We survey harbours and reservoirs and build our own field kit. I'd like a small autonomous electric catamaran, one boat a year, so two people can do from the quay what now takes a crewed launch. It must hold position, turn on the spot and move sideways to a wall. It has to fit a van space of 1.45 by 0.9 m and weigh under 30 kg without payload. If a hull is holed it must still float, payload included. Someone alongside must be able to stop it by hand, and we must be able to stop it by radio.

Payload is 5 kg: water samplers, or a launcher for marker balls. These modules have M4 feet on a 50 mm grid, at most 100 x 200 mm between holes, and an M12 T-coded plug for 14.8 V, 5 A and trigger pulses. The boat should float level with or without one. It runs on 14.8 V and draws at most 1,350 W itself. I want half an hour at a quarter of that, then a battery change on the quay. We already have the stereo camera: 202 mm wide, 44 high, 40 deep, two M4 holes 75 mm apart in its back, network socket underneath. We'd aim it by hand from 15 degrees down to 40 up, and lower it by 30 mm when glare is bad. Expect spray, rain and 30 °C days.

Keep parts and outside work under 8,000 euros, camera excluded. Our workshop welds, turns, mills, saws, lays up glass fibre, prints plastics and solders. The suppliers we use do castings, mouldings, cut and bent sheet, extrusions, rubber, machined parts and circuit boards.

The designer's answer:

**1. The brief in kilograms, amps and newtons**

I budget 22 kg for the boat. With 5 kg of payload it must displace 27 litres. Full power is 1,350 W / 14.8 V = 91 A. Beyond calm water I design for three times the weight in chop, four times the weight on one thruster when the boat is set down badly, and a 50 N shove on the camera.

**2. Going sideways with nothing that steers**

Two propellers with rudders can hardly push the boat sideways. Steered pods can, but each needs a servo and a sealed shaft. Four fixed thrusters do it with no steering parts. They stand 505 mm fore and aft of the middle and 300 mm either side, turned 30 degrees.

- The bow pair toes in and the stern pair out. Each thrust line then passes 505 sin 30 + 300 cos 30 = 512 mm from the centre. Toed the other way, that lever is 7 mm and the boat would hardly turn.
- A bought flooded thruster gives about 44 N on 14.8 V. Ahead that is 4 x 44 x cos 30 = 152 N. Sideways it is somewhat under 4 x 44 x sin 30 = 88 N, because two units run astern.
- The 76 mm propeller sits directly on the rotor. The motor gives 0.02 N m/A x 22 A = 0.44 N m, with 0.6 at peak. Plastic bushes run in water, so there is no seal to wear.

**3. The thrusters are the lowest point**

Each hangs on a 32 x 2 mm aluminium tube in a well through the float. Thrust bends the tube by at most 44 N x 152 mm = 6.7 N m. Over 1,330 mm³ that is 5 MPa.

A knock from below matters more. If the deck plate took it, the whole load would hang on four inserts in printed plastic. So the strut's head has a flange that bears on a seat inside the float, 10 mm under the deck. Four times 27 kg is 1,060 N; over 253 mm² that is 4.2 MPa. The plate only sets the strut's angle and keeps it from dropping.

**4. Floats without a mould**

Glass fibre would be tougher, but a plug and moulds for one boat a year would eat the budget. I print each float in six PETG segments with 2 mm walls, the longest 279 mm. They are pinned, glued and sealed with epoxy.

Rigid foam fills them. Each float holds 1.16 kg at 30 kg/m³, or 39 litres, so the foam alone carries the boat with every shell cracked. PLA would be cheaper and stiffer but softens at about 55 to 60 °C, which a van parked in the sun can reach. PETG is good for some 15 K more.

**5. Level with a payload that comes and goes**

A fixed deck would need ballast. Instead, two rails of 15 mm slotted profile carry the tub and the payload deck, and both slide. The tub moves 93 mm aft and 178.5 mm forward. The deck moves 25 mm aft, and up to 271.5 mm forward once the tub has made room. The frame also slides on its posts, 10.5 mm down and 43 mm up.

With tub and payload together, 15 kg, taken at mid-span, each rail sees 74 N x 700 / 4 = 13 N m. Over about 380 mm³ that is 34 MPa, or 102 MPa in chop. 6063-T6 yields at 170, so it stands that. A welded frame would be stiffer but would still need slides for the trim.

The payload deck is 5 mm PVC with M4 holes on the 50 mm grid. With 49 N in the middle of its 280 mm span it sees 5.6 MPa across the holes, and 17 in chop; PVC yields at about 50.

**6. Two halves of 91 A, and one way to stop them**

- Each float has its own 8 Ah pack under a hatch. Packs beside the electronics would shorten the cables, but a lithium fire would then be in the same box.
- Each side carries 2 x 22 = 44 A. It goes through a 60 A fuse and a contactor in the tub, then back to two speed controllers in the float. Each thick cable has two 4 mm² cores for plus and two for minus, 22 A a core.
- A button on each deck and a self-holding relay lie in series with both contactor coils. One button, to starboard, would leave someone on the port side a reach of 0.7 m across a running boat, where one can fall in. The port one costs a second cable, which joins the first in the tub. A stop by radio or a lost link ends the control board's heartbeat, and that drops the relay. Thrusters and payload go dead together.
- Thruster leads are tied to eyes on the float and to the strut, so no slack reaches a propeller.

**7. Dry electronics that can still lose heat**

Making a large printed tub watertight means trusting its glued seams. So the tub only keeps off spray, and drains. A bought IP67 box inside it must stay dry; with holes cut in it, that is to be tested.

That box holds 41 W. Processors and converter make 26 W of it, which passes through the tray and an aluminium block to a finned sink in the air between the floats. Its eleven fins have 11 x 2 x 27 x 200 mm = 0.12 m². At 17 W/m²K, under way, they stand 13 K over the air.

**8. A camera set by hand**

One hinge would aim the camera but not lower it. A column with a hinge at each end does both. Leaning it 45 degrees drops the upper pivot by 144 x (1 - cos 45) = 42 mm.

The head, under 1 kg, then hangs about 165 mm ahead of the lower pivot, at most 1.6 N m. Two rubber discs with a 10 mm mean radius hold 3 N m at 290 N of clamp, if friction is 0.5. In chop the head asks 3 x 1.6 = 4.8 N m, which takes 480 N. I set 600 N, good for 6 N m: each pivot nut gets 0.2 x 600 N x 5 mm = 0.6 N m beyond what the locknut itself takes to turn. Whether wet rubber still grips that well, and whether the printed fork creeps under it, is to be tested. A 50 N shove, 157 mm above the lower pivot, makes 7.9 N m and slips the discs all the same. Pins in curved slots end both ranges.

Lowered by 30 mm, the column leans 38 degrees and takes the camera's nose down with it. To look 40 up from there, the tilt slot runs to 40 + 38 = 78 degrees; one that ended at 45 would leave only 7. The cable then needs up to about 270 mm from the plug's hood to the clevis, and a loop ahead of the tub gives it about 280. That is too close: the loop must be fed from the slack in the clevis's foot.

**9. Making one boat**

- Printed: float segments, tub quarters, camera mount and mast holder in PETG. The controller boxes are ASA, because they run warm.
- Profile is sawn and tapped. The frame's plates and the tray are laser-cut 2 mm 5052.
- Strut heads and feet are turned. The controller lids are milled from 6061, because they are also heat spreaders.
- Tub floor and payload deck are routed PVC. The spray cover is PVC formed over a tool.
- Bought: thrusters, dry box, latches, plugs, contactors and processors.

**10. Assembly and service**

1. Pour foam into each segment in 25 mm layers, then pin and glue the floats.
2. Screw on the deck plates, push each strut up its well and nut it to its plate. Then bond in the hatch boxes, and fit packs and lids.
3. Build the frame with its slot nuts loaded, then slide the floats onto its arms.
4. Fit the payload deck, then the tub with dry box, mast and camera.
5. Run the cables, float the boat and trim it.

For a battery change, four screws free each lid. Its leads are long enough to lay it aside before unplugging, and the pack lifts out by a strap.

**11. Check against the brief**

- Van space: met, 1,280 x 776 mm in 1,450 x 900.
- Under 30 kg: 22 kg is an estimate, to be weighed.
- Hold, turn, move sideways: the thrust layout allows all three. Wind limits are to be tested.
- Afloat when holed: met, 77 litres of foam against 27 kg.
- Payload and its interfaces: grid and plug met, with M4 holes over 100 x 200 mm and 12 A poles behind a 7.5 A fuse. A load concentrated mid-deck bends it about 4.5 mm. At level trim the plug and the antenna stalk overhang the deck's front from about 80 mm up, so I still need the modules' heights.
- Level trim: to be tested. I expect it with 5 kg aboard when the tub is 100 mm and the deck 190 mm forward. With both fully back the stern sits low. Without payload, the tub's place must still be worked out from weighed parts.
- 1,350 W: missed until the cap is lowered, then to be measured. Without it, full thrust takes 4 x 22 A x 14.8 V + 41 W in the dry box + 13 W for camera, mast radio and satellite antenna = 1,356 W, and more on a fresh pack. The control board, which sends all four thrusters their pulses, is to hold them to 1,280 W together, by the maker's table of power against command and voltage: 1,280 + 41 + 13 = 1,334 W. That leaves out 12 W lost in the dry box and about 9 W a metre in each thick cable, so the cap must be lower. The speed controllers also allow peaks of 30 A each, so the board ramps its commands; whether that keeps the peaks under the cap is to be measured too.
- Half an hour at quarter power: 237 Wh x 0.8 / 338 W = 34 min, to be tested.
- Battery change on the quay: provided, with four screws and two inner plugs a side. The time it takes is to be tested.
- Stop by radio, and by hand from either side: provided, each button about 90 mm in from its float's edge. The starboard bow thruster's lead still crosses about 40 mm above the starboard button, where it can catch a hand. It must be led past on the inboard side, as the port one is, before the boat runs. To port, the controller's cable passes about 30 mm over the button's rim and must move too. The circuit is to be tested, and so is the reach past the cables that arch beside the buttons.
- Camera: range met for 15 down to 40 up: 20 degrees down to 78 up with the column upright, and 58 down to 40 up when lowered by 30 mm. Fully lowered, by 42 mm, it still looks 33 up. Its hold in chop is to be tested. The plug's hood needs two M3 holes beside the socket; does your camera have them?
- Spray and 30 °C: to be tested, above all the sink when the boat holds still in calm air. At 5 W/m²K it would then reach 30 + 43 = 73 °C, so it needs a fan or a larger sink unless the processors bear that.
- Cost: not costed; the parts must be priced against 8,000 euros. Printed floats, stock profile and a bought enclosure serve it.

Weak spots still open:

- There are no skids, so ashore the floats must rest on a cart. It isn't drawn yet, and must fit the van too.
- The floats soften at about 70 to 75 °C, so in a hot parked van they must lie out of the sun. Can you ensure that?
- With the tub more than about 145 mm forward, the forward side latches open only if the frame is raised 20 mm. They must move about 35 mm aft.
- Nothing reports battery current. Each side needs a sensor.

design.py (build123d, millimetres) builds the pieces and their assembly, and ends with product, the parts list, where each made piece names the folder of its shop programs. Its other words: bodies: what moves as one, the first standing still; joins: how the copies of a body hold; joints: a tree, each at 0 in the pose drawn; after: joints that move first; holds_by: the pair that keeps a setting, or hand, or load; flexible: thin and springy; stops: copies that meet at the end of a range; cables: drawn only; order: each copy with the way it comes from, and how far; show: about six seconds of the product at work; beside: lies by the product; carries: the load of its use; yearly: how many are made in a year; spec: the ratings, loads, sizes and flows of such a product; drives: what moves each axis; tools: tool points with their payload. Part 1 of 4:

FILE: design.py
"""ASV an autonomous electric catamaran. X forward, Y to port, Z up; the four nozzles touch z = 0."""

import math
from collections import defaultdict
from functools import cache

from build123d import *


# ---------------------------------------------------------------- floats
DECK = 400
FLOAT_Y = 300
HULL_WALL = 2
# height, stern, bow, half breadth, fullness aft, fullness forward, roundness of the stem
WATERLINES = [
    (148, -400, 370, 22, 4.2, 3.4, 1.7),
    (158, -482, 460, 43, 4.6, 3.5, 1.65),
    (177, -540, 548, 60, 5.2, 3.6, 1.55),
    (202, -572, 612, 72, 6.0, 3.7, 1.48),
    (232, -590, 654, 80, 6.8, 3.8, 1.44),
    (265, -599, 675, 85, 7.5, 4.0, 1.46),
    (300, -603, 672, 87, 8.0, 4.5, 1.55),
    (335, -605, 653, 88, 8.3, 5.3, 1.7),
    (369, -605, 626, 88, 8.5, 6.3, 1.87),
    (400, -605, 598, 88, 8.5, 7.2, 2.0),
    (430, -605, 570, 88, 8.5, 7.8, 2.05),
]
DECK_EDGE = 3
SEAMS = [-610, -379, -160, 41, 320, 440, 680]  # six printed segments a float
SEGMENT_TURN = (0, -90, 0)  # each is printed standing on its bulkhead
SEAM_FLANGE = 12
SEAM_PIN_Z = (176, DECK - 9)
SEAM_PIN = (4, 12)
POUR_HOLE = (70, 300)  # diameter, height
FRAME_X = (-340, 360)
RIDGE_HEIGHT, RIDGE_TOP, RIDGE_FOOT = 23, 26, 54
RIDGE_SCREW_Y = 43
ANCHOR_Z = 285  # each post is also screwed to its float's side, under the cross beam's lowest setting
EYE_X, EYE_HALF, EYE_BLEND = (-580, 574), 6, 5
WELL_X = 505
PLATE_CORNER, PLATE_SIZE, PLATE_THICK, PLATE_SCREW, PLATE_POINTER = 20, 76, 3, 22, 28

# ---------------------------------------------------------------- thrusters and struts
TOE = 30
NOZZLE_D, THRUSTER_LENGTH, PROPELLER_D, HUB_D = 97, 113, 76, 40
NOSE = 73  # from the strut's axis to the tip of the nose cone
THRUSTER_Z = NOZZLE_D / 2
FOOT_RISE, FOOT_CIRCLE = 50, 19  # T200 foot: four M3 on a 19 mm circle
STRUT_D, STRUT_WALL = 32, 2
PLUG_D, PLUG_LENGTH, PLUG_FLANGE = 27.6, 24, 5
NECK_D, NECK_LENGTH = 26, 10  # round its neck, the strut's head bears on a seat in the well
WELL_PAD, WELL_LAND_Z = 20, 200  # the seat lies in a pad under the deck; below this height the well fits the tube closely
STRUT_BOTTOM = THRUSTER_Z + FOOT_RISE + PLUG_FLANGE
STRUT_TOP = DECK - NECK_LENGTH - PLUG_FLANGE
STRUT_LENGTH = STRUT_TOP - STRUT_BOTTOM
CROSS_HOLE = 15  # from each end of the tube
STUDS, STUD_RADIUS, STUD_DEPTH = 4, 9, 8
LEAD_D, LEAD_TIE_Z = 6.3, 128  # a tie holds each lead to its strut, clear of the propeller
# Down the float's inboard side each lead is tied taut to three printed eyes: x, waterline, heading from +X toward +Z
STERN_EYES = [(-182, 369, -140), (-288, 232, -135), (-360, 177, -150)]
LEAD_EYES = {(-1, -1): STERN_EYES, (-1, 1): STERN_EYES,
             (1, -1): [(396, 369, -90), (398, 265, -88), (424, 177, -50)], (1, 1): [(336, 300, -85), (362, 232, -55), (424, 177, -35)]}
EYE_BAR, EYE_LENGTH, EYE_LIFT, LEAD_ROOM = 5, 18, 5.5, LEAD_D + 0.3

# ---------------------------------------------------------------- hatches: centre x, length, width, rim height, lid, depth
BATTERY_HATCH = (-45, 168, 84, 9, 6, 104)
CONTROLLER_HATCH = (106, 124, 70, 10, 8, 36)
HATCH_RIM, HATCH_WALL, HATCH_SCREW = 6, 2, 4.5
GASKET_THICK, GASKET_WIDTH, GROOVE_WIDTH, GROOVE_DEPTH = 6, 4.5, 5, 4  # soft closed-cell sponge, squeezed by a third
GASKET_SUNK = (GROOVE_DEPTH + GASKET_THICK) / 2  # a gasket is drawn at its free size, in the middle of its room
PACK = (138, 46, 52)
PAD = (36, 24, 6)
PAD_X, PAD_SET = 55, 4.2
SIDE_PAD_X, SIDE_PAD_THICK, SIDE_PAD_SET = 42, 10, 7  # they take a pack that is 5 mm longer and wider
STRAP_WIDTH, STRAP_THICK, STRAP_EAR = 20, 1, 40
PACK_FUSE_AT, PACK_PLUG_AT, THERMISTOR_AT = (-3, -15), (-7, 12), (38, 19)  # on top of the pack
PLUG_PAD, PACK_SWITCH_HIGH = (50, 44, 2), 10  # the pack's switch lies between two pads of foam tape, and carries fuse and plug
PACK_FUSE, XT90, XT90_LENGTHS = (44, 14, 10), (21, 10), (30, 17, 11)  # XT90: width, height; socket, plug, nose
VENT_AT, SMALL_VENT_AT = (-33, 15), (-5, 21)  # from the middle of the battery lid and of the controller lid
SMALL_VENT_THREAD = (6, 0.75)
POWER_PLUG_X, SENSE_PLUG_X = (-52, 117), -9
SEAL_THICK, SEAL_SET = 1, 0.8  # the sealing washer under each socket, gland and vent, free and squeezed
SIGNAL_PLUG_X, MOTOR_GLAND = 68, (150, 14)
ESC_AT, ESC_PITCH = (76, 17), 30
STOP_AT, STOP_BOX, STOP_SCREW = (237, -301), (72, 66, 25, 30), (22, 19)
STOP_TRAVEL = 4

# ---------------------------------------------------------------- frame, of 15 x 15 profile with slots for M3 slot nuts
BAR = 15
SLOT_MOUTH, SLOT_LIP, SLOT_WIDTH, SLOT_ROOM, SLOT_DEPTH, CORE_HOLE = 3.4, 1.1, 5.7, 2.6, 5, 2.5
SLOT_NUT = (3.5, 7, 5.5, 2.4)  # from its thread to each end, width, height
ARM_Z, ARM_LENGTH = 409, 182
POST_Y, POST_LENGTH = 203, 135
BEAM_Z = 311.5
BEAM_LENGTH = 2 * POST_Y - BAR - 0.5
RAIL_Y, RAIL_X = 140, (-560, 470)
RAIL_TOP = BEAM_Z + 1.5 * BAR
SHEET = 2
STRIP_HOLES = (0, 20, 40)
GUSSET_DOWN, GUSSET_IN, GUSSET_TOP = 27, (18, 78), BAR / 2 - 0.5
ANGLE_UP, ANGLE_OUT, ANGLE_HOLE, ANGLE_BEND = BAR - 0.5, 20, 13, 2
END_TAB = 6
PAYLOAD_X, PAYLOAD = -455, (160, 320, 5)
PAYLOAD_SCREW_X, PAYLOAD_GRID = 55, 50

# ---------------------------------------------------------------- tub and dry box
TUB_X, TUB_HALF, TUB_HEIGHT, TUB_WALL, TUB_CORNER = (-282, 316), 166, 136, 2.4, 12
TUB_MID, TUB_LENGTH = sum(TUB_X) / 2, TUB_X[1] - TUB_X[0]
RIM = RAIL_TOP + TUB_HEIGHT
SKIRT_WIDTH, SKIRT_HEIGHT = 24, 30
FLOOR_THICK = 5
FLOOR = RAIL_TOP + FLOOR_THICK
WALL_SCREWS = [(TUB_MID + sx * x, sy * y) for sx in (-1, 1) for sy in (-1, 1) for x, y in ((40, 157), (230, 157), (290, 120))]
WALL_SCREWS += [(TUB_MID + 290, s * 66) for s in (-1, 1)]  # they stiffen the floor beside the camera's clevis
TRIM_SCREW_X = (-255, 288)
LATCH_X, LATCH_Y, LATCH_Z, LATCH_PITCH = 165, 84, 430, 18
BUNDLE_HOLE = (130, 418, 36)  # y, z, diameter
SIDE_HOLES, SIDE_HOLE_D = ((267, 436), (-258, 433)), 14
SIDE_GROMMETS = [(-1, *SIDE_HOLES[0]), (-1, *SIDE_HOLES[1]), (1, *SIDE_HOLES[0])]  # side, x, z: a stop button's cable on each side, and the satellite antenna's
MAIN_SWITCH_AT, MAIN_SWITCH_D, MAIN_SWITCH_DEPTH = (-225, 438), 16, 28  # x, z on the port wall
PAYLOAD_SOCKET = (-50, 426)  # y, z on the aft wall, facing the payload deck
BOX = (420, 290, 113)
BOX_WALL, BOX_RIM, BOX_CORNER, BOX_CHAMFER = 3, 8, 10, 31
BOX_SQUEEZE = 1.5  # its gasket stands so far proud of the groove
BOX_TOP, BOX_END = FLOOR + BOX[2], BOX[0] / 2 - BOX_RIM + BOX_WALL
LID_THICK, LID_SKIN, LID_SCREW, LID_WELL = 30, 3, (196, 131), (20, 18)
LID_RIBS = ((-159, -53, 53, 159), (-43, 43))  # along the sides, along the ends
BOX_SCREWS = [(sx * 125, sy * 105) for sx in (-1, 1) for sy in (-1, 1)]
# glands: y, z, thread, far enough apart for an open spanner on each cap
FLOAT_GLANDS = {"battery": (88, 425, 20), "controller": (88, 379, 20), "signal": (46, 399, 16), "sense": (46, 430, 12)}
STOP_GLAND, CAMERA_GLAND, RADIO_GLAND, SATELLITE_GLAND, BOX_VENT = (-46, 368), (0, 378), (-25, 400), (-75, 400), (5, 428)
GLANDS = [(1, s * y, z, m) for s in (-1, 1) for y, z, m in FLOAT_GLANDS.values()]
SWITCH_GLAND = (-50, 372)
GLANDS += [(1, *at, 12) for at in (STOP_GLAND, CAMERA_GLAND)] + [(-1, *at, 12) for at in (RADIO_GLAND, SATELLITE_GLAND, SWITCH_GLAND, PAYLOAD_SOCKET)]
SMA_D, SMA_PITCH, SMA_PLUG = 6.35, 0.706, 21  # SMA: thread 1/4-36; how far the plug ends from the wall
BULKHEADS = {"Modem": (82, 378), "Receiver": (98, 400)}  # y, z of the antennas' sockets in the dry box's aft wall

# ---------------------------------------------------------------- heat sink, under the dry box in the air between the floats
SINK_X, SINK, SINK_WINDOW = -53, (200, 120, 8), 2
FINS, FIN_HEIGHT, FIN_ROOT, FIN_TIP, FIN_BLEND, FIN_ROUND = 11, 27, 4, 1.6, 1.5, 0.6
FIN_PITCH = (SINK[1] - FIN_ROOT) / (FINS - 1)
SINK_SEAL = (SINK[0] - 12, SINK[1] - 12, 12)  # the middle line of its gasket
SINK_SCREWS = [(sx * x, sy * 4 * FIN_PITCH) for x in (27, 80) for sx in (-1, 1) for sy in (-1, 1)]  # each over a fin's root
BLOCK, BLOCK_SCREWS = (170, 60), [(k * 79, sy * 2 * FIN_PITCH) for k in (-1, 0, 1) for sy in (-1, 1)]
SINK_THREAD, SINK_DRILL = 7, 8.5

# ---------------------------------------------------------------- tray and electronics
TRAY, TRAY_CHAMFER, TRAY_LIFT, TRAY_SCREW = (390, 256, 2), 26, 12, (187, 68)
TRAY_TOP = FLOOR + TRAY_LIFT + TRAY[2]
STANDOFF, PCB = 10, 1.6
BOARD_Z = TRAY_TOP - TRAY[2] + STANDOFF
# centre x, centre y, length, width
BOARDS = {"Power board": (20, -86, 116, 76), "Fuse board": (20, 86, 110, 72), "Control board": (102, 0, 80, 60),
          "Computer": (14, 0, 85, 56), "Vision processor": (-98, 24, 100, 79)}
# Both processors lie chip down over the heat block: each spreader's middle, from its board's centre; the thermal pad under it
SPREADERS, THERMAL_PAD, THERMAL_PAD_SET = {"Computer": (-13, 0), "Vision processor": (0, -12)}, (50, 36, 1), 0.8
CONVERTER_AT, CONVERTER_PUTTY = (-4, -25), (26, 20)  # on the fuse board; putty fills the gap from there to the tray
BOARD_EDGE, BOARD_CORNER = 4.5, 3
# screw, the pattern's centre, its length and width: Raspberry Pi and Jetson carrier patterns on the bought boards
BOARD_SCREWS = {**{name: (3, 0, 0, length - 2 * BOARD_EDGE, width - 2 * BOARD_EDGE) for name, (x, y, length, width) in BOARDS.items()},
                "Computer": (2.5, 10, 0, 58, 49), "Vision processor": (2.5, 3, -6.5, 86, 58)}
# connectors on the three boards that are made here, from each board's centre
SOCKETS = {
    "Power board": {"J1": (51, -16), "J2": (51, 0), "J3": (51, 16), "J4": (37, -32), "J5": (20, -32), "J6": (-36, 31), "J8": (28, 32)},
    "Fuse board": {"J1": (-37, -29), "J3": (-37, 29), "J4": (-19, 29), "J5": (-1, 29), "J6": (17, 29), "J7": (35, 29)},
    "Control board": {"J1": (-24, 24), "J2": (-34, 0), "J3": (-11, 24), "J4": (33, -9), "J5": (33, 9), "J6": (-14, -24), "J7": (21, 24), "J8": (15, -24), "J9": (5, 24)},
}
CONTACTOR_AT, MAIN_FUSE_AT, FEED_FUSE_AT, BUS_AT, SWITCH_AT = (128, 104), (140, 64), (106, 42), (162, 0), (-105, -92)
FLANGE_PITCH, FEED_PITCH, SWITCH_PITCH = 58, 40, 80
AUTOPILOT_AT, MODEM_AT, RECEIVER_AT, PAYLOAD_FUSE_AT = (-172, -4), (-165, 92), (-100, 116), (160, 44)
CLINCHES = [(x + e * pitch / 2, s * y) for (x, y), pitch in ((CONTACTOR_AT, FLANGE_PITCH), (MAIN_FUSE_AT, FLANGE_PITCH), (FEED_FUSE_AT, FEED_PITCH)) for s in (-1, 1) for e in (-1, 1)]
CLINCHES += [spot for e in (-1, 1) for spot in ((BUS_AT[0], BUS_AT[1] + e * FLANGE_PITCH / 2), (SWITCH_AT[0] + e * SWITCH_PITCH / 2, SWITCH_AT[1]),
                                               (PAYLOAD_FUSE_AT[0] + e * FEED_PITCH / 2, PAYLOAD_FUSE_AT[1]))]
CLINCH_HOLE = 4.2
RJ45, BARREL, PLUG_OUT = (11.7, 8, 13), (5.5, 9), 22  # RJ45: width, height, depth; DC plug 5.5 x 2.1; how far both stand out

# ---------------------------------------------------------------- camera mount and masts
PIVOT_X, HEIGHT_PIVOT_Z, TILT_PIVOT_Z = 282, 468, 612
HEIGHT_RANGE, TILT_RANGE = (-10, 45), (-78, 20)  # lowered by 30 mm the column leans 38 degrees, and the camera still looks 40 up
COLUMN_DEPTH, COLUMN_WIDTH, COLUMN_LEG = 56, 54, 8
DISC_D, DISC_THICK, DISC_SET = 30, 1, 0.8
STOP_PIN_D, STOP_PIN_R = 6, 20
PIVOT_PLATE_THICK = 5
CHEEK_IN = COLUMN_WIDTH / 2 + DISC_SET + PIVOT_PLATE_THICK
CHEEK_OUT = CHEEK_IN + 6
CLEVIS_BACK, CLEVIS_SHELF, CLEVIS_TOP = 238, 427, 504
SHELF_THICK, SHELF_HOLE = 4, (PIVOT_X + 6, 20)  # x, diameter: the camera's plug passes it
CHEEK_SCREWS = ((-33, 20), (19, 20))  # from the pivot
CHEEK_HOLE = (306, 439, 4)  # x, z, diameter: for a tie on the camera's cable
CLEVIS_SCREWS = [(x, s * 48) for x in (250, 298) for s in (-1, 1)]
CAMERA, CAMERA_FRONT, CAMERA_Z = (40, 202, 44), 379, 625
CAMERA_SCREW_PITCH, LENS_Y = 75, (-75, -25, 75)
CRADLE_X, CRADLE_HALF, CRADLE_Z, CRADLE_SEAM = (334, 382), 105, (599, 651), 636
CAP_SCREW_Y = 70
HOOD_AT, HOOD_TOP, HOOD_TAPER, HOOD_Z = (360, 28), (30, 50), 6, 570  # over the camera's plug
HOOD_ROOM, HOOD_FLOOR, HOOD_SCREW_Y, HOOD_GRIP, HOOD_HOLE = (17, 23), 2.4, 16.5, 19, 9
MAST_AT, RADIO_D, CUP_D, RADIO_Z = (-248, 50), 40, 49, (520, 625)
MAST_TIE_Z, RADIO_RIB = 567, (14, 2)  # the rib down the radio's front: its width, and how far it stands proud
ANTENNA_LENGTH = 350
MAST_SCREWS = [(MAST_AT[0] + x, MAST_AT[1] + y) for x, y in ((12, -34), (-12, -34), (14, 50))]
MAST_BACK = MAST_AT[0] - CUP_D / 2 + 1.5
BRACE_SCREWS = [(MAST_AT[1] + y, 450) for y in (-7, 7)]  # y, z: the holder is bolted to the aft wall
CUP_FLOOR, CUP_HOLE, CUP_DRAIN = 3, 25, 6
# An arm behind the mast carries the whips of modem and receiver: its heading, top, width and thickness; each whip's reach and length
WHIP_HEADING, WHIP_Z, WHIP_ARM = 146, 555, (18, 7)
WHIPS, WHIP_STUD = {"Modem": (130, 190), "Receiver": (70, 100)}, (8, 13)
STALK_X, STALK_Z, STALK_SCREW = -303, 470, 10
STALK_WALL_SCREW = (18, 445)
COVER_X = (-222, TUB_X[1])  # it ends ahead of the mast
COVER_MID, COVER_LENGTH = sum(COVER_X) / 2, COVER_X[1] - COVER_X[0]
COVER_HEIGHT, COVER_WALL, COVER_EDGE, COVER_DRAFT = 30, 2, 10, 3
KEEPER_Z, KEEPER_PITCH, KEEPER_THICK, RIVET_HOLE = 8, 12, 2, 3.1
SKIRT_OVER = 0.2  # the formed skirt comes out up to so much thicker than its wall

M3_CLEAR, M4_CLEAR, M5_CLEAR, PILOT = 3.4, 4.5, 5.5, 2.3
PIN_PRESS = 0.03  # a dowel pin's hole in metal is reamed so much under its size
X, Y, Z = Vector(1, 0, 0), Vector(0, 1, 0), Vector(0, 0, 1)
CUT, KEEP = Mode.SUBTRACT, Mode.INTERSECT
CORNERS = [(-1, -1), (-1, 1), (1, -1), (1, 1)]


# ================================================================ features, used inside a BuildPart
def block(x0, x1, y0, y1, z0, z1, mode=Mode.ADD):
    with Locations(((x0 + x1) / 2, (y0 + y1) / 2, (z0 + z1) / 2)):
        Box(abs(x1 - x0), abs(y1 - y0), abs(z1 - z0), mode=mode)


def boss(at, way, d, length, mode=Mode.ADD):
    with Locations(Plane(at, z_dir=way).location):
        Cylinder(d / 2, length, align=(Align.CENTER, Align.CENTER, Align.MIN), mode=mode)


def hole(at, way, d, depth):
    boss(at, way, d, depth, CUT)


def insert_hole(at, way, d):
    """For a brass heat-set insert, with room for the screw's tip under it."""
    hole(at, way, d + 1, 2 * d + 1.5)


def pad(length, width, corner, z0, z1, at=(0, 0), mode=Mode.ADD):
    with BuildSketch(Plane.XY.offset(z0)) as outline:
        with Locations(at):
            RectangleRounded(length, width, corner)
    extrude(outline.sketch, amount=z1 - z0, dir=Z, mode=mode)


def hexagon(flats, z0, z1, mode=Mode.ADD):
    with BuildSketch(Plane.XY.offset(z0)) as outline:
        RegularPolygon(flats / 2, 6, major_radius=False)
    extrude(outline.sketch, amount=z1 - z0, dir=Z, mode=mode)


def outline(points, plane=Plane.XY):
    """A face through corners (u, v) or (u, v, radius)."""
    with BuildSketch(plane) as face:
        with BuildLine():
            Polyline(*[p[:2] for p in points], close=True)
        make_face()
        for p in points:
            if len(p) > 2:
                fillet(face.vertices().sort_by_distance((p[0], p[1], 0))[0], p[2])
    return face.sketch


def turned(profile, mode=Mode.ADD):
    """Corners (radius, z) revolved about Z."""
    revolve(outline(profile, Plane.XZ), Axis.Z, mode=mode)


def across(profile, y0, y1, mode=Mode.ADD):
    """Corners (x, z) extruded from y0 to y1."""
    extrude(outline(profile, Plane.XZ.offset(-y0)), amount=y1 - y0, dir=Y, mode=mode)


def as_printed(part, turn):
    """The part turned so that it fits the printer's bed."""
    with BuildPart() as laid:
        add(part, rotation=turn)
    return laid.part


def octagon(length, width, chamfer, *radius):
    x, y = length / 2, width / 2
    quarter = [(x, y - chamfer), (x - chamfer, y)]
    half = quarter + [(-u, v) for u, v in quarter[::-1]]
    return [(u, v, *radius) for u, v in half + [(-u, -v) for u, v in half]]


def polar(radius, angle):
    return radius * math.cos(math.radians(angle)), radius * math.sin(math.radians(angle))


# ================================================================ floats
def half_breadth(row, c):
    """c runs from -1 at the stern to 1 at the bow."""
    half, aft, fore, stem = row[3:]
    return half * (1 - c ** fore) ** (1 / stem) if c > 0 else half * math.sqrt(1 - (-c) ** aft)


def waterline(row, count=48):
    z, stern, bow = row[:3]
    turns = [2 * math.pi * (k / count + 0.25) for k in range(count)]
    points = [((stern + bow) / 2 - (bow - stern) / 2 * math.cos(t), math.copysign(half_breadth(row, -math.cos(t)), math.sin(t)), z) for t in turns]
    return Wire([Edge.make_spline(points, periodic=True, parameters=list(range(count + 1)))])


def inner_waterlines():
    """The same lines, one wall further in."""
    rows = []
    for k, row in enumerate(WATERLINES):
        below, above = WATERLINES[max(k - 1, 0)], WATERLINES[min(k + 1, len(WATERLINES) - 1)]
        slopes = [(above[i] - below[i]) / (above[0] - below[0]) for i in (1, 2, 3)]
        lift = HULL_WALL * abs(slopes[2]) / math.hypot(1, slopes[2]) + 0.3 * (k == 0)
        sizes = [row[i + 1] + s * lift - way * (HULL_WALL * math.hypot(1, s) + tip) for i, (s, way, tip) in enumerate(zip(slopes, (-1, 1, 1), (1, 3, 0)))]
        rows.append((row[0] + lift, *sizes, *row[4:]))
    return rows


@cache
def float_skin():
    ridges = [corner for x in FRAME_X for corner in (
        (x - RIDGE_FOOT / 2, DECK, 22), (x - RIDGE_TOP / 2, DECK + RIDGE_HEIGHT, 10), (x + RIDGE_TOP / 2, DECK + RIDGE_HEIGHT, 10), (x + RIDGE_FOOT / 2, DECK, 22))]
    with BuildPart() as skin:
        add(Solid.make_loft([waterline(row) for row in WATERLINES]))
        across([(-700, DECK), *ridges, (700, DECK), (700, DECK + 60), (-700, DECK + 60)], -100, 100, CUT)
        side = skin.faces().sort_by(SortBy.AREA)[-1]
        fillet([e for e in side.edges() if e.bounding_box().min.Z > DECK - 1], DECK_EDGE)
    return skin.part


@cache
def float_room():
    with BuildPart() as room:
        add(Solid.make_loft([waterline(row) for row in inner_waterlines()]))
        block(-700, 700, -100, 100, DECK - HULL_WALL, DECK + 60, CUT)
    return room.part


def mooring_eye(x):
    way = math.copysign(1, x)
    side = [(x - 14 * way, DECK - 2), (x - 8 * way, DECK + 29, 9), (x + 23 * way, DECK - 2)]
    root = [(EYE_HALF + EYE_BLEND + 1, DECK - 2), (EYE_HALF + EYE_BLEND + 1, DECK - 0.3), (EYE_HALF - 0.1, DECK - 0.3, EYE_BLEND), (EYE_HALF - 0.1, DECK + EYE_BLEND + 1)]
    with BuildPart() as blend:
        extrude(outline(root + [(-u, *rest) for u, *rest in root[::-1]], Plane.YZ.offset(x)), amount=30, both=True)
        across(side, -20, 20, KEEP)
    with BuildPart() as eye:
        across(side, -EYE_HALF, EYE_HALF)
        fillet([e for e in eye.edges() if abs(e.center().Y) > EYE_HALF - 0.1 and e.center().Z > DECK], 2.5)
        add(blend.part)
        hole((x - 2 * way, -7, DECK + 8), Y, 6, 14)
    return eye.part


def lead_eye_planes(end, side):
    """On the float's inboard skin, in its own frame: Z points out of the skin, X along the lead."""
    planes = []
    for x, z, heading in LEAD_EYES[end, side]:
        k = [row[0] for row in WATERLINES].index(z)
        below, row, above = WATERLINES[k - 1:k + 2]
        half = lambda r, at: half_breadth(r, (2 * at - r[1] - r[2]) / (r[2] - r[1]))
        out = Vector((half(row, x - 1) - half(row, x + 1)) / 2, -side, (half(below, x) - half(above, x)) / (above[0] - below[0])).normalized()
        u, w = polar(1, heading)
        planes.append(Plane((x, -side * half(row, x), z), x_dir=(u, side * (u * out.X + w * out.Z) / abs(out.Y), w), z_dir=out))
    return planes


def lead_eye():
    with BuildPart() as eye:
        boss((-EYE_LENGTH / 2, 0, EYE_LIFT), X, EYE_BAR, EYE_LENGTH)
        for s in (-1, 1):
            block(s * 4, s * (EYE_LENGTH / 2 - 0.5), -2, 2, -3, EYE_LIFT)
    return eye.part


def station(x, grow):
    """The hull's section at x as a polygon, grown or shrunk about its middle."""
    rows = [r for r in WATERLINES if r[1] < x < r[2] and r[0] <= DECK]
    side = [(half_breadth(r, (2 * x - r[1] - r[2]) / (r[2] - r[1])), r[0]) for r in rows]
    wide, middle = max(y for y, z in side), (side[0][1] + DECK) / 2
    side = [(y * (1 + grow / wide), middle + (z - middle) * (1 + grow / (DECK - middle))) for y, z in side]
    return outline(side + [(-y, z) for y, z in side[::-1]], Plane.YZ.offset(x))


def hatch_pocket(hatch, more=0.0, mode=CUT):
    x, length, width, rim, lid, depth = hatch
    grow = 2 * (more + 0.25 - HATCH_RIM)
    pad(length + grow, width + grow, 16.25 + more, DECK - depth - 0.25 - more, DECK + 1, (x, 0), mode)


@cache
def foam_room(k):
    """What segment k leaves hollow, inside its walls, ribs, wells, pockets and screw pads"""
    x0, x1 = SEAMS[k:k + 2]
    last = len(SEAMS) - 2
    with BuildPart() as room:
        if k == 0:
            block(x0, x1 - HULL_WALL, -100, 100, 140, DECK)
            boss((x1, 0, POUR_HOLE[1]), -X, POUR_HOLE[0], 5)
        elif k == last:
            block(x0 + HULL_WALL, x1, -100, 100, 140, DECK)
            boss((x0, 0, POUR_HOLE[1]), X, POUR_HOLE[0], 5)
        else:  # a shut bulkhead aft; forward, a glue flange that grows from the wall at 45 degrees
            block(x0 + HULL_WALL, x1 - SEAM_FLANGE - 8, -100, 100, 140, DECK + 10)
            loft([station(x1 - SEAM_FLANGE - 8, 8), station(x1, -SEAM_FLANGE)], ruled=True)
        for x in SEAMS[max(k, 1):min(k + 2, last + 1)]:  # pin bosses
            block(x - 9, x + 9, -7, 7, 140, SEAM_PIN_Z[0] + 7, CUT)
            block(x - 9, x + 9, -7, 7, SEAM_PIN_Z[1] - 7, DECK, CUT)
        if k in (0, last):  # the strut's well, and the pad that holds its seat and the deck plate
            x = WELL_X if k else -WELL_X
            hole((x, 0, 140), Z, STRUT_D + 6, DECK - 140)
            pad(2 * PLATE_SCREW + 14, 2 * PLATE_SCREW + 14, 7, DECK - WELL_PAD, DECK, (x, 0), CUT)
        else:  # keel rib and two stringers
            block(x0, x1, -1, 1, 140, 172, CUT)
            for s in (-1, 1):
                block(x0, x1, s * 70, s * 100, 319, 321, CUT)
        for x in FRAME_X:
            for s in (-1, 1) if x0 < x < x1 else ():
                hole((x, s * 76, ANCHOR_Z), s * Y, 18, 24)
        if k == 2:
            hatch_pocket(BATTERY_HATCH, HULL_WALL)
            block(x1 - 20, x1, -27, 27, DECK - BATTERY_HATCH[5] - 2, DECK, CUT)
        if k == 3:
            hatch_pocket(CONTROLLER_HATCH, HULL_WALL)
            block(x0, x0 + 20, -20, 20, DECK - CONTROLLER_HATCH[5] - 2, DECK, CUT)
            for s in (-1, 1):
                hole((STOP_AT[0] + s * STOP_SCREW[0], STOP_AT[1] + FLOAT_Y + s * STOP_SCREW[1], DECK - 13), Z, 12, 13)
        add(float_room(), mode=KEEP)
    return room.part


def float_segment(k, side=0):
    """Segment k, from the stern; side is -1 or 1 where the starboard and the port one differ."""
    x0, x1 = SEAMS[k:k + 2]
    last = len(SEAMS) - 2
    with BuildPart() as segment:
        block(x0, x1, -95, 95, 142, DECK + 40)
        for z in SEAM_PIN_Z:
            if k > 0:
                hole((x0, 0, z), X, SEAM_PIN[0] + 0.2, SEAM_PIN[1] / 2 + 0.5)
            if k < last:
                hole((x1, 0, z), -X, SEAM_PIN[0] + 0.2, SEAM_PIN[1] / 2 + 0.5)
        if k in (0, last):
            x = WELL_X if k else -WELL_X
            hole((x, 0, 140), Z, STRUT_D + 0.4, WELL_LAND_Z - 140)
            hole((x, 0, WELL_LAND_Z), Z, STRUT_D + 0.8, DECK - NECK_LENGTH - WELL_LAND_Z)
            hole((x, 0, DECK), -Z, NECK_D + 0.5, NECK_LENGTH)
            for sx, sy in CORNERS:
                insert_hole((x + sx * PLATE_SCREW, sy * PLATE_SCREW, DECK), -Z, 4)
        for x in FRAME_X:
            if x0 < x < x1:  # the frame's arm slides into the ridge from inboard
                end = POST_Y - BAR / 2 + ARM_LENGTH - FLOAT_Y
                block(x - BAR / 2 - 0.25, x + BAR / 2 + 0.25, -side * 100, side * end, ARM_Z - BAR / 2 - 0.4, ARM_Z + BAR / 2, CUT)
                hole((x, side * end, ARM_Z), side * Y, M3_CLEAR, 10)
                hole((x, side * (end + 6), ARM_Z), side * Y, 7.5, 10)
                across([(x - 3.75, ARM_Z), (x - 3.75, DECK - 5, 3), (x + 3.75, DECK - 5, 3), (x + 3.75, ARM_Z)], *sorted((side * (end + 9), side * 100)), CUT)
                for s in (-1, 1):
                    hole((x, s * RIDGE_SCREW_Y, ARM_Z), Z, M3_CLEAR, 20)
                    hole((x, s * RIDGE_SCREW_Y, ARM_Z + BAR / 2 + 4), Z, 7.5, 10)
        if k == 2:
            hatch_pocket(BATTERY_HATCH)
        if k == 3:
            hatch_pocket(CONTROLLER_HATCH)
            for s in (-1, 1):
                hole((STOP_AT[0] + s * STOP_SCREW[0], STOP_AT[1] + FLOAT_Y + s * STOP_SCREW[1], DECK), -Z, PILOT, 11)
        add(float_skin(), mode=KEEP)
        if k in (0, last):
            add(mooring_eye(EYE_X[bool(k)]))
        for x in FRAME_X:
            if x0 < x < x1:
                anchor = (x, side * (POST_Y + BAR / 2 - FLOAT_Y), ANCHOR_Z)
                boss(anchor, side * Y, 12, 10)
                insert_hole(anchor, side * Y, 3)
                for plane in lead_eye_planes(1 if x > 0 else -1, side):
                    add(plane.location * lead_eye())
        add(foam_room(k), mode=CUT)
    return as_printed(segment.part, SEGMENT_TURN)


def make_stern_segment():
    return float_segment(0)


def make_starboard_aft_ridge_segment():
    return float_segment(1, -1)


def make_port_aft_ridge_segment():
    return float_segment(1, 1)


def make_battery_segment():
    return float_segment(2)


def make_controller_segment():
    return float_segment(3)


def make_starboard_fore_ridge_segment():
    return float_segment(4, -1)


def make_port_fore_ridge_segment():
    return float_segment(4, 1)


def make_bow_segment():
    return float_segment(5)


def make_foam(k):
    with BuildPart() as foam:
        add(foam_room(k))
    return foam.part


# ================================================================ struts
def stud_spots(turn=0):
    return [polar(STUD_RADIUS, turn + 360 * k / STUDS) for k in range(STUDS)]


def make_deck_plate():
    """It clocks the strut and keeps it from dropping; what pushes the strut up goes into the seat in the well."""
    with BuildPart() as plate:
        with BuildSketch():
            RectangleRounded(PLATE_SIZE, PLATE_SIZE, PLATE_CORNER, rotation=45)
        extrude(amount=PLATE_THICK)
        chamfer(plate.edges().group_by(Axis.Z)[-1], 0.6)
        turned([(19, 2), (22.5, 2), (22.5, 6.9, 1.2), (19, 6.9, 1.2)])
        for sx, sy in CORNERS:
            hole((sx * PLATE_SCREW, sy * PLATE_SCREW, 0), Z, M4_CLEAR, PLATE_THICK)
        for u, v in stud_spots(TOE):
            hole((u, v, 0), Z, M3_CLEAR, PLATE_THICK)
        with BuildSketch(Plane.XY.offset(PLATE_THICK)) as pointers:
            with PolarLocations(PLATE_POINTER, 4):
                RegularPolygon(4, 3)
        extrude(pointers.sketch, amount=0.6)
    return plate.part


def make_mirrored_deck_plate():
    """For the two struts that are toed the other way."""
    with BuildPart() as plate:
        add(make_deck_plate())
        mirror(about=Plane.XZ, mode=Mode.REPLACE)
    return plate.part


def make_strut():
    with BuildPart() as tube:
        boss((0, 0, 0), Z, STRUT_D, STRUT_LENGTH)
        hole((0, 0, 0), Z, STRUT_D - 2 * STRUT_WALL, STRUT_LENGTH)
        hole((0, -20, STRUT_LENGTH - CROSS_HOLE), Y, 4 - PIN_PRESS, 40)
        hole((*polar(-20, 45), CROSS_HOLE), (1, 1, 0), M4_CLEAR, 40)
    return tube.part


def plug_body(z=0):
    r, flange, top = PLUG_D / 2, z + PLUG_FLANGE, z + PLUG_FLANGE + PLUG_LENGTH
    turned([(0, z), (STRUT_D / 2, z), (STRUT_D / 2, flange), (r, flange), (r, top - 1), (r - 1, top), (0, top)])


def make_strut_head():
    """Its neck ends under the deck plate, and its flange lies between the tube and the seat in the well"""
    r = NECK_D / 2
    with BuildPart() as head:
        turned([(0, 0), (r - 0.5, 0), (r, 0.5), (r, NECK_LENGTH), (0, NECK_LENGTH)])
        plug_body(NECK_LENGTH)
        hole((0, -20, NECK_LENGTH + PLUG_FLANGE + CROSS_HOLE), Y, 4 - PIN_PRESS, 40)
        for u, v in stud_spots():
            hole((u, v, 0), Z, 3, STUD_DEPTH + 1)
            hole((u, v, 0), Z, 2.5, STUD_DEPTH + 4)
    return head.part


def make_strut_foot():
    """Mates with the T200's foot"""
    with BuildPart() as foot:
        plug_body()
        hole((*polar(-20, 45), PLUG_FLANGE + CROSS_HOLE), (1, 1, 0), M4_CLEAR, 40)
        for k in range(4):
            hole((*polar(FOOT_CIRCLE / 2, 90 * k), 0), Z, M3_CLEAR, PLUG_FLANGE)
            hole((*polar(FOOT_CIRCLE / 2, 90 * k), PLUG_FLANGE), Z, 6, PLUG_LENGTH)
    return foot.part


# ================================================================ the bought thruster: its nose points along +Z, its foot along +X
NOZZLE_Z = (-17, 27)
BASE_Z = (21, 47.5)
TUBE_Z = (8, 33)
SHAFT_D = 5
ARM_SCREW_Z = 21


def sunk_screw_head(place):
    """A countersunk head with a cross recess, just under a face."""
    with Locations(place):
        Cylinder(3.1, 1.6, mode=CUT)
        with Locations((0, 0, -0.8)):
            Cylinder(2.7, 0.4)
            for size in ((3.4, 0.8), (0.8, 3.4)):
                Box(*size, 2, mode=CUT)


def make_thruster_nozzle():
    rear, front = NOZZLE_Z
    r, throat, tail = NOZZLE_D / 2, PROPELLER_D / 2 + 1, NOSE - THRUSTER_LENGTH
    with BuildPart() as nozzle:
        turned([(r, front, 1.5), (r, 17, 6), (46, 10, 6), (45.5, rear, 1.2), (42, rear, 1.2), (throat, -8, 20), (throat, 15, 14), (45, front, 1.5)])
        with BuildSketch(Plane.YZ.offset(43)):
            with Locations((0, 4.5)):
                RectangleRounded(29, 39, 12)
        extrude(amount=FOOT_RISE - 43)
        with BuildSketch(Plane.XZ):  # tail cone
            with BuildLine():
                Polyline((0, tail), (0, -12), (17.5, -12), (17.5, -1), (HUB_D / 2, -1), (HUB_D / 2, -10))
                RadiusArc((HUB_D / 2, -10), (0, tail), 36)
            make_face()
        revolve(axis=Axis.Z)
        for k in range(4):
            with Locations(Rot(0, 0, 45 + 90 * k) * Pos(29.5, 0, -10)):  # vane
                Box(23.5, 2, 11)
            with Locations(Rot(0, 0, 90 * k) * Pos(41, 0, 21)):  # seat of an arm
                Box(6, 8, 14, mode=CUT)
            with Locations(Rot(0, 0, 90 * k) * Pos(46.2, 0, 16)):  # land of that arm's screw
                Box(3.6, 12, 16)
            sunk_screw_head(Rot(0, 0, 90 * k) * Pos(r if k else FOOT_RISE, 0, ARM_SCREW_Z) * Rot(0, 90, 0))
            y, z = polar(FOOT_CIRCLE / 2, 90 * k)
            hole((FOOT_RISE, y, z), -X, 3, 6.5)
    return nozzle.part


def make_thruster_base():
    """Four arms, and the tube that carries the stator and both bushes."""
    rear, front = BASE_Z
    with BuildPart() as base:
        across([(19, rear + 0.5), (19, 45), (42, 26), (42, 16)], -2, 2)
        block(39.5, 44, -4, 4, 14, 26)
        arm = base.part
        for k in (1, 2, 3):
            add(arm, rotation=(0, 0, 90 * k))
        turned([(3.5, TUBE_Z[0]), (5.5, TUBE_Z[0]), (5.5, 29), (17, 29), (17, rear), (HUB_D / 2, rear), (HUB_D / 2, front),
                (17, front), (17, TUBE_Z[1]), (3.5, TUBE_Z[1])])
    return base.part


def make_thruster_nose():
    with BuildPart() as nose:
        with BuildSketch(Plane.XZ):
            with BuildLine():
                Polyline((0, NOSE), (0, 55), (17, 55), (17, BASE_Z[1]), (HUB_D / 2, BASE_Z[1]))
                RadiusArc((HUB_D / 2, BASE_Z[1]), (0, NOSE), -28)
            make_face()
        revolve(axis=Axis.Z)
        for s in (-1, 1):  # its two screws, each in a well
            hole((0, s * 15, 57), Z, 6.5, 16)
            boss((0, s * 15, 57), Z, 5.5, 2)
            hole((0, s * 15, 57.5), Z, 2.7, 2)
        hole((12, 0, 51.5), X, 6.5, 10)
    return nose.part


def make_thruster_stator():
    """Nine wound teeth, potted."""
    with BuildPart() as stator:
        turned([(5.5, 9), (12.3, 9), (12.3, 20), (5.5, 20)])
        with Locations((0, 0, 14.5)), PolarLocations(10.5, 9):
            Box(5, 1.4, 12, mode=CUT)
    return stator.part


def make_thruster_bush():
    with BuildPart() as bush:
        turned([(SHAFT_D / 2 + 0.03, -6), (3.5, -6), (3.5, 0), (5.3, 0), (5.3, 1), (SHAFT_D / 2 + 0.03, 1)])
    return bush.part


def make_thruster_rotor():
    """Shaft, base and iron ring with twelve magnets."""
    with BuildPart() as rotor:
        turned([(0, 2), (16.3, 2), (16.3, 20.4), (14.8, 20.4), (14.8, 4.5), (5, 4.5), (5, 6.9), (SHAFT_D / 2, 6.9), (SHAFT_D / 2, 42), (0, 42)])
        with Locations((0, 0, 14.5)), PolarLocations(13.8, 12):
            Box(2.2, 5.4, 11)
    return rotor.part


def make_thruster_collar():
    with BuildPart() as collar:
        turned([(SHAFT_D / 2, 34.1), (6, 34.1), (6, 40), (SHAFT_D / 2, 40)])
    return collar.part


def make_propeller(hand):
    """Three blades; hand is 1 or -1."""
    with BuildPart() as blade:
        for r, chord, thick, pitch in ((16.8, 19, 2.6, 40), (28, 27, 2, 25), (39, 27, 1.4, 18)):
            with BuildSketch(Plane.YZ.offset(r)):
                with Locations((0, 7.5)):
                    RectangleRounded(chord, thick, thick / 3, rotation=hand * pitch)
        loft()
        with Locations(Rot(0, 0, 180)):
            Cylinder(PROPELLER_D / 2, 40, mode=KEEP)
    with BuildPart() as propeller:
        turned([(0, 0), (HUB_D / 2, 0), (HUB_D / 2, 20.4), (16.3, 20.4), (16.3, 2), (0, 2)])
        for k in range(3):
            add(blade.part, rotation=(0, 0, 60 + 120 * k))
    return propeller.part


# ================================================================ hatches
def hatch_screws(hatch):
    return [(sx * (hatch[1] / 2 - HATCH_SCREW), sy * (hatch[2] / 2 - HATCH_SCREW)) for sx, sy in CORNERS]


def hatch_seal(hatch, wide):
    """The band that runs round the opening, inside the four screws."""
    length, width = (size - 2 * (HATCH_RIM + HATCH_WALL) + 8 for size in hatch[1:3])
    with BuildSketch() as band:
        RectangleRounded(length + wide, width + wide, 18 + wide / 2)
        RectangleRounded(length - wide, width - wide, 18 - wide / 2, mode=CUT)
    return band.sketch


def hatch_box(hatch):
    """A tub that is bonded into the deck, which lies at z = 0."""
    x, length, width, rim, lid, depth = hatch
    inset = 2 * (HATCH_RIM + HATCH_WALL)
    pad(length - 2 * HATCH_RIM, width - 2 * HATCH_RIM, 16, -depth, 0)
    pad(length, width, 2, 0, rim)
    pad(length - inset, width - inset, 14, HATCH_WALL - depth, rim, mode=CUT)
    extrude(Pos(0, 0, rim) * hatch_seal(hatch, GROOVE_WIDTH), amount=GROOVE_DEPTH, dir=-Z, mode=CUT)
    for u, v in hatch_screws(hatch):
        insert_hole((u, v, rim), -Z, 3)


PACK_FLOOR = HATCH_WALL - BATTERY_HATCH[5]
PACK_TOP = PACK_FLOOR + PAD_SET + PACK[2]
PLUG_SHELF = PACK_TOP + PACK_SWITCH_HIGH + 2 * PLUG_PAD[2]


def make_battery_box():
    with BuildPart() as box:
        hatch_box(BATTERY_HATCH)
        wall = BATTERY_HATCH[2] / 2 - HATCH_RIM - 1
        for sx, sy in CORNERS:  # lands for the side pads
            block(sx * SIDE_PAD_X - 14, sx * SIDE_PAD_X + 14, sy * (PACK[1] / 2 + SIDE_PAD_SET), sy * wall, PACK_FLOOR - 1, PACK_TOP - 6)
    return box.part


def make_battery_lid():
    x, length, width, rim, thick, depth = BATTERY_HATCH
    with BuildPart() as lid:
        pad(length, width, 2, 0, thick)
        for s in (-1, 1):  # two crosses press the pack down through foam pads
            end = PACK_TOP + PAD_SET - rim
            block(s * PAD_X - 9, s * PAD_X + 9, -1.5, 1.5, end, 0)
            block(s * PAD_X - 1.5, s * PAD_X + 1.5, -16, 16, end, 0)
            block(-62, 62, s * 29.5, s * 32.5, -20, 0)  # a rib keeps the long edge down on the gasket
        hole((POWER_PLUG_X[0] - x, 0, 0), Z, 21.3, thick)
        hole((SENSE_PLUG_X - x, 0, 0), Z, 8.3, thick)
        hole((*VENT_AT, 0), Z, 12.3, thick)
        for u, v in hatch_screws(BATTERY_HATCH):
            hole((u, v, 0), Z, M3_CLEAR, thick)
            hole((u, v, thick - 3), Z, 6.2, 3)
    return lid.part


def make_controller_box():
    with BuildPart() as box:
        hatch_box(CONTROLLER_HATCH)
    return box.part


def esc_screws():
    return [(ESC_AT[0] - CONTROLLER_HATCH[0] + e * ESC_PITCH / 2, s * ESC_AT[1]) for e, s in CORNERS]


def lid_threads():
    x = CONTROLLER_HATCH[0]
    return [(SIGNAL_PLUG_X - x, 0), *((MOTOR_GLAND[0] - x, s * MOTOR_GLAND[1]) for s in (-1, 1))]


def make_controller_lid():
    """The heat spreader of two speed controllers; a vent evens the pressure when spray chills it."""
    x, length, width, rim, thick, depth = CONTROLLER_HATCH
    with BuildPart() as lid:
        pad(length, width, 2, 0, thick)
        chamfer(lid.edges().group_by(Axis.Z)[-1], 1)
        hole((POWER_PLUG_X[1] - x, 0, 0), Z, 21.3, thick)
        for u, v in lid_threads():
            hole((u, v, 0), Z, 12, thick)
        hole((*SMALL_VENT_AT, 0), Z, SMALL_VENT_THREAD[0], thick)
        for u, v in hatch_screws(CONTROLLER_HATCH):
            hole((u, v, 0), Z, M3_CLEAR, thick)
        for u, v in esc_screws():
            hole((u, v, 0), Z, 3, 4.5)
            hole((u, v, 0), Z, 2.5, 6)
    return lid.part


def make_hatch_gasket(hatch):
    with BuildPart() as gasket:
        extrude(hatch_seal(hatch, GASKET_WIDTH), amount=GASKET_THICK)
    return gasket.part


def make_pack_pad(thick=PAD[2]):
    with BuildPart() as cushion:
        pad(PAD[1], PAD[0], 2, 0, thick)
    return cushion.part


def make_side_pad():
    return make_pack_pad(SIDE_PAD_THICK)


def make_plug_pad():
    with BuildPart() as tape:
        pad(*PLUG_PAD[:2], 2, 0, PLUG_PAD[2])
    return tape.part


def make_pull_strap():
    """It passes under the pack, which is lifted out by its two hemmed ears"""
    inner, outer, top = PACK[1] / 2, PACK[1] / 2 + STRAP_THICK, PACK[2] + STRAP_EAR
    side = [(inner, 0, 3), (inner, top), (outer + STRAP_THICK, top), (outer + STRAP_THICK, top - 10), (outer, top - 10), (outer, -STRAP_THICK, 3 + STRAP_THICK)]
    with BuildPart() as strap:
        extrude(outline(side + [(-u, *rest) for u, *rest in side[::-1]], Plane.YZ), amount=STRAP_WIDTH / 2, both=True)
    return strap.part


def xt90(x0, x1, inset=0.0, mode=Mode.ADD):
    """The XT90's keyed section: one side has its corners cut off."""
    y, z = XT90[0] / 2 - inset, XT90[1] / 2 - inset
    extrude(outline([(y, -z), (y, z), (2.5 - y, z), (-y, z - 2.5), (-y, 2.5 - z), (2.5 - y, -z)], Plane.YZ.offset(x0)), amount=x1 - x0, dir=X, mode=mode)


def make_pack_plug():
    with BuildPart() as socket:
        xt90(0, XT90_LENGTHS[0])
        xt90(0, XT90_LENGTHS[2], 1, CUT)
    return socket.part


def make_lid_plug():
    with BuildPart() as plug:
        xt90(-XT90_LENGTHS[1], 0)
        xt90(0, XT90_LENGTHS[2], 1)
    return plug.part


def make_battery():
    with BuildPart() as pack:
        block(-PACK[0] / 2, PACK[0] / 2, -PACK[1] / 2, PACK[1] / 2, 0, PACK[2])
        fillet(pack.edges(), 3)
    return pack.part


def make_speed_controller():
    with BuildPart() as esc:
        pad(ESC_PITCH + 7, 16, 3, 0, 2.5)
        block(-10, 10, -7, 7, 2.5, 7)
        for s in (-1, 1):
            hole((s * ESC_PITCH / 2, 0, 0), Z, 3.2, 2.5)
    return esc.part


# ================================================================ bought plugs, glands and latches; the panel's face is z = 0
def make_power_socket():
    with BuildPart() as socket:
        pad(30, 27, 8, SEAL_SET, 4)
        turned([(0, -14), (10.5, -14), (10.5, 2), (11, 2), (11, 14), (8, 14), (8, 6), (0, 6)])
    return socket.part


def make_plug_ring():
    with BuildPart() as ring:
        turned([(11, 6), (14.5, 6, 1), (14.5, 21, 2), (11, 21)])
        with Locations((0, 0, 13)), PolarLocations(15.2, 12):
            Cylinder(1.6, 16, mode=CUT)
    return ring.part


def make_plug_body():
    with BuildPart() as body:
        turned([(0, 6), (7.9, 6), (7.9, 14), (11, 14), (11, 21), (12.5, 21), (12, 52), (9, 52), (9, 60), (5.7, 60), (5.7, 30), (0, 30)])
    return body.part

def make_plug_cap():
    with BuildPart() as cap:
        hexagon(24, 52, 68)
        turned([(0, 52), (13.5, 52), (13.5, 64), (11.5, 68), (0, 68)], KEEP)
        turned([(0, 68), (11.5, 68), (9, 71), (0, 71)])
        hole((0, 0, 52), Z, 18, 8)
        hole((0, 0, 52), Z, 11.4, 20)
    return cap.part


def make_round_socket(thread, tail, through=False):
    """A feed-through takes a keyed plug at its back as well."""
    with BuildPart() as socket:
        hexagon(thread + 5, SEAL_SET, 3)
        boss((0, 0, -tail), Z, thread, tail + 12)
        if through:
            thermistor_nose(-tail, CUT)
    return socket.part


def thermistor_nose(z, mode):
    extrude(outline([(2.2, -1.6), (2.2, 1.6), (-1.2, 1.6), (-2.2, 0.6), (-2.2, -1.6)], Plane.XY.offset(z)), amount=4, dir=Z, mode=mode)


def make_thermistor_plug():
    with BuildPart() as plug:
        pad(7, 6, 1, -7, 0)
        thermistor_nose(0, Mode.ADD)
    return plug.part


def make_round_plug(thread, length, cable):
    with BuildPart() as plug:
        r = thread / 2
        turned([(r, 5), (r + 1.5, 5), (r + 1.5, 18), (r + 0.5, 18), (r + 0.5, 20), (r + 1.8, 20), (r + 1.8, length - 10, 3), (cable / 2 + 1.2, length),
                (cable / 2 + 0.2, length), (cable / 2 + 0.2, 24), (0, 24), (0, 12), (r, 12)])
    return plug.part


GLAND_SIZES = {12: (15, 16.7, 22, 6.6), 16: (19, 21.2, 25, 9), 20: (24, 26.5, 28, 11.6)}  # flats, cap, height, bore


def make_gland(thread):
    flats, cap, height, bore = GLAND_SIZES[thread]
    with BuildPart() as gland:
        hexagon(flats, 0, 3.5)
        turned([(0, -8), (thread / 2, -8), (thread / 2, 5.5), (cap / 2, 5.5), (cap / 2, height - 6), (thread / 2, height), (0, height)])
        hole((0, 0, -8), Z, bore, height + 8)
    return gland.part


def make_vent():
    """Its membrane breathes, keeps water out, and bursts before a lid gives way"""
    with BuildPart() as vent:
        hexagon(17, 0, 3)
        turned([(0, -12), (6, -12), (6, 3), (8, 3), (8, 7, 1.5), (0, 7)])
        hole((0, 0, -12), Z, 7, 15)  # it ends under the membrane
        with Locations((0, 0, 4.5)), PolarLocations(5.5, 4):
            Box(6, 4.5, 2, mode=CUT)
    return vent.part


def make_small_vent():
    r = SMALL_VENT_THREAD[0] / 2
    with BuildPart() as vent:
        hexagon(10, 0, 2)
        turned([(0, -7), (r, -7), (r, 2), (4.8, 2), (4.8, 4.5, 0.8), (0, 4.5)])
        hole((0, 0, -7), Z, 3, 9)  # it ends under the membrane
        with Locations((0, 0, 3)), PolarLocations(3.5, 4):
            Box(3.5, 2, 1, mode=CUT)
    return vent.part


def make_socket_cap(thread):
    r = thread / 2
    with BuildPart() as cap:
        turned([(r, 5), (r + 2, 5), (r + 2, 16, 1), (0, 16), (0, 12), (r, 12)])
        with Locations((0, 0, 11)), PolarLocations(r + 2.4, 12):
            Cylinder(0.9, 12, mode=CUT)
    return cap.part


def make_bulkhead():
    """An SMA socket; its lead to the radio leaves at the back."""
    with BuildPart() as socket:
        hexagon(10, SEAL_SET, 2.5)
        turned([(0, -12), (2.2, -12), (2.2, -7), (SMA_D / 2, -7), (SMA_D / 2, 9), (0, 9)])
    return socket.part


def make_coax_plug():
    with BuildPart() as plug:
        hexagon(8, 4, 12)
        boss((0, 0, 12), Z, 4.5, SMA_PLUG - 12)
        hole((0, 0, 4), Z, SMA_D, 5)
    return plug.part


def make_main_switch():
    r = MAIN_SWITCH_D / 2
    with BuildPart() as switch:
        turned([(0, -MAIN_SWITCH_DEPTH), (r, -MAIN_SWITCH_DEPTH, 1), (r, SEAL_SET), (11, SEAL_SET), (11, 3), (3, 3), (3, -5), (0, -5)])
    return switch.part


def make_main_switch_knob():
    with BuildPart() as knob:
        turned([(0, -4.9), (2.95, -4.9), (2.95, 3.1), (11, 3.1), (11, 7, 1), (0, 7)])
        pad(26, 7, 3, 5, 18)
    return knob.part


def make_grommet(seat, bore, lip, wall=TUB_WALL):
    with BuildPart() as grommet:
        r = seat / 2
        turned([(bore / 2, 3, 1), (r + lip, 3, 2), (r + lip, 0), (r, 0), (r, -wall), (r + 2, -wall), (r + 2, -wall - 2, 1), (bore / 2, -wall - 2, 1)])
    return grommet.part


def make_cable_tie(bore, chord=None, lead=None, tail=0):
    """Its head lies at +X, with the tail if that is left on; opposite, it may run straight at chord from the middle, or bulge round a lead."""
    with BuildPart() as tie:
        for thick, mode in ((1.3, Mode.ADD), (0, CUT)):
            with BuildSketch() as loop:
                Circle(bore / 2 + thick)
                if chord:
                    split(bisect_by=Plane.YZ.offset(-chord - thick))
                if lead:
                    apart, turn = (bore + lead) / 2, math.degrees(math.acos((lead - bore) / (lead + bore)))
                    (x0, y0), (x1, y1) = (polar(d / 2 + thick, turn) for d in (bore, lead))
                    Polygon((x0, y0), (x1 - apart, y1), (x1 - apart, -y1), (x0, -y0), align=None)
                    with Locations((-apart, 0)):
                        Circle(lead / 2 + thick)
            extrude(loop.sketch, amount=2.4, both=True, mode=mode)
        block(bore / 2 + 0.5, bore / 2 + 6, -3, 3, -3.5, 3.5)
        if tail:
            block(bore / 2 + 6, bore / 2 + 6 + tail, -0.65, 0.65, -2.4, 2.4)
    return tie.part


# The latch: Y is up the wall. Shut, the loop's pull passes on the wall's side of the lever's pivot, 10 degrees over centre.
LATCH_PIVOT, LOOP_PIVOT, LATCH_PLATE, LEVER_HALF = (11, 8), (-7, 9), 1.5, 5.5
LOOP_LENGTH, LOOP_HANG, LOOP_WIRE = 37.3, 19, 2.8
LEVER_RANGE, LOOP_RANGE = [0, 120], [0, 172.5]


def make_latch_base():
    with BuildPart() as base:
        pad(LATCH_PITCH + 9, 36, 4, 0, LATCH_PLATE)
        for s in (-1, 1):
            extrude(outline([(2.5, 1), (16, 1), (16, 12.5, 4), (6, 12.5, 3)], Plane.YZ.offset(s * (LEVER_HALF + 0.1))), amount=1.5, dir=s * X)
            hole((s * LATCH_PITCH / 2, -2, 0), Z, 3.2, LATCH_PLATE)
        hole((-8, *LATCH_PIVOT), X, 3.1, 16)
    return base.part


def make_latch_lever():
    """A channel on two rivets, between which the loop swings up; its heel and its belly stop on the base."""
    y, z = LATCH_PIVOT
    heel = Vector(y, z) + polar((z - LATCH_PLATE) / math.sin(math.radians(LEVER_RANGE[1])), 180 - LEVER_RANGE[1])
    with BuildPart() as lever:
        for s in (-1, 1):
            extrude(outline([(heel.X, heel.Y), (-10, heel.Y, 8), (-24, 10.1), (-24, 7), (-17, LATCH_PLATE), (-12, LATCH_PLATE), (-4, 4.5), (y + 3.5, 4.5, 3)],
                            Plane.YZ.offset(s * LEVER_HALF)), amount=1.2, dir=-s * X)
            boss((s * LEVER_HALF, y, z), s * X, 3, 1.7)
            boss((s * (LEVER_HALF + 1.7), y, z), s * X, 5, 1.2)
        block(-LEVER_HALF, LEVER_HALF, -34, -15, 8.7, 10.1)
        hole((-LEVER_HALF, *LOOP_PIVOT), X, 4.1, 2 * LEVER_HALF)
    return lever.part


def make_latch_grip():
    with BuildPart() as grip:
        pad(2 * LEVER_HALF + 2, 13, 3, 7.7, 11.1, (0, -30.5))
        block(-LEVER_HALF, LEVER_HALF, -34, -24, 8.7, 10.1, CUT)
    return grip.part


def make_latch_loop():
    """A trunnion, and a rod that ends in a triangular eye; it hangs along -Y."""
    with BuildPart() as loop:
        with BuildLine() as eye:
            FilletPolyline((0, -21), (-11, -LOOP_LENGTH), (11, -LOOP_LENGTH), radius=2.5, close=True)
        with BuildSketch(Plane(eye.wire() @ 0, z_dir=eye.wire() % 0)):
            Circle(LOOP_WIRE / 2)
        sweep(path=eye.wire())
        boss((0, 0, 0), -Y, LOOP_WIRE + 0.2, 23.5)
        boss((-LEVER_HALF, 0, 0), X, 4, 2 * LEVER_HALF)
        boss((-4.2, 0, 0), X, 6.5, 8.4)
    return loop.part


def make_keeper():
    """Its hook hangs below the cover's rim, where the latch's loop reaches it."""
    with BuildPart() as keeper:
        pad(KEEPER_PITCH + 8, 9, 2, 0, KEEPER_THICK)
        extrude(outline([(-22, 0), (0, 0), (0, KEEPER_THICK), (-19.5, KEEPER_THICK), (-19.5, 5), (-14, 5), (-14, 6.2), (-22, 6.2, 2)], Plane.YZ.offset(-3.5)), amount=7, dir=X)
        for s in (-1, 1):
            hole((s * KEEPER_PITCH / 2, 0, 0), Z, RIVET_HOLE, KEEPER_THICK)
    return keeper.part


# ================================================================ the bought stop station
STOP_TOP = STOP_BOX[2] + STOP_BOX[3]
STOP_CORNERS = [(sx * (STOP_BOX[0] / 2 - 7), -sx * (STOP_BOX[1] / 2 - 7)) for sx in (-1, 1)]
STOP_OUTLET_Z = 15
KNOCK_OUT_Z, KNOCK_OUT_ARCH = 19, 32


def knock_out_arch(grow, mode):
    """The arch on the base's outboard wall, which rises into the cover."""
    r = KNOCK_OUT_ARCH / 2 + grow
    across([(-r, 0), (r, 0), (r, KNOCK_OUT_Z + r, r - 0.5), (-r, KNOCK_OUT_Z + r, r - 0.5)], -STOP_BOX[1] / 2 - 1, 3 + grow - STOP_BOX[1] / 2, mode)
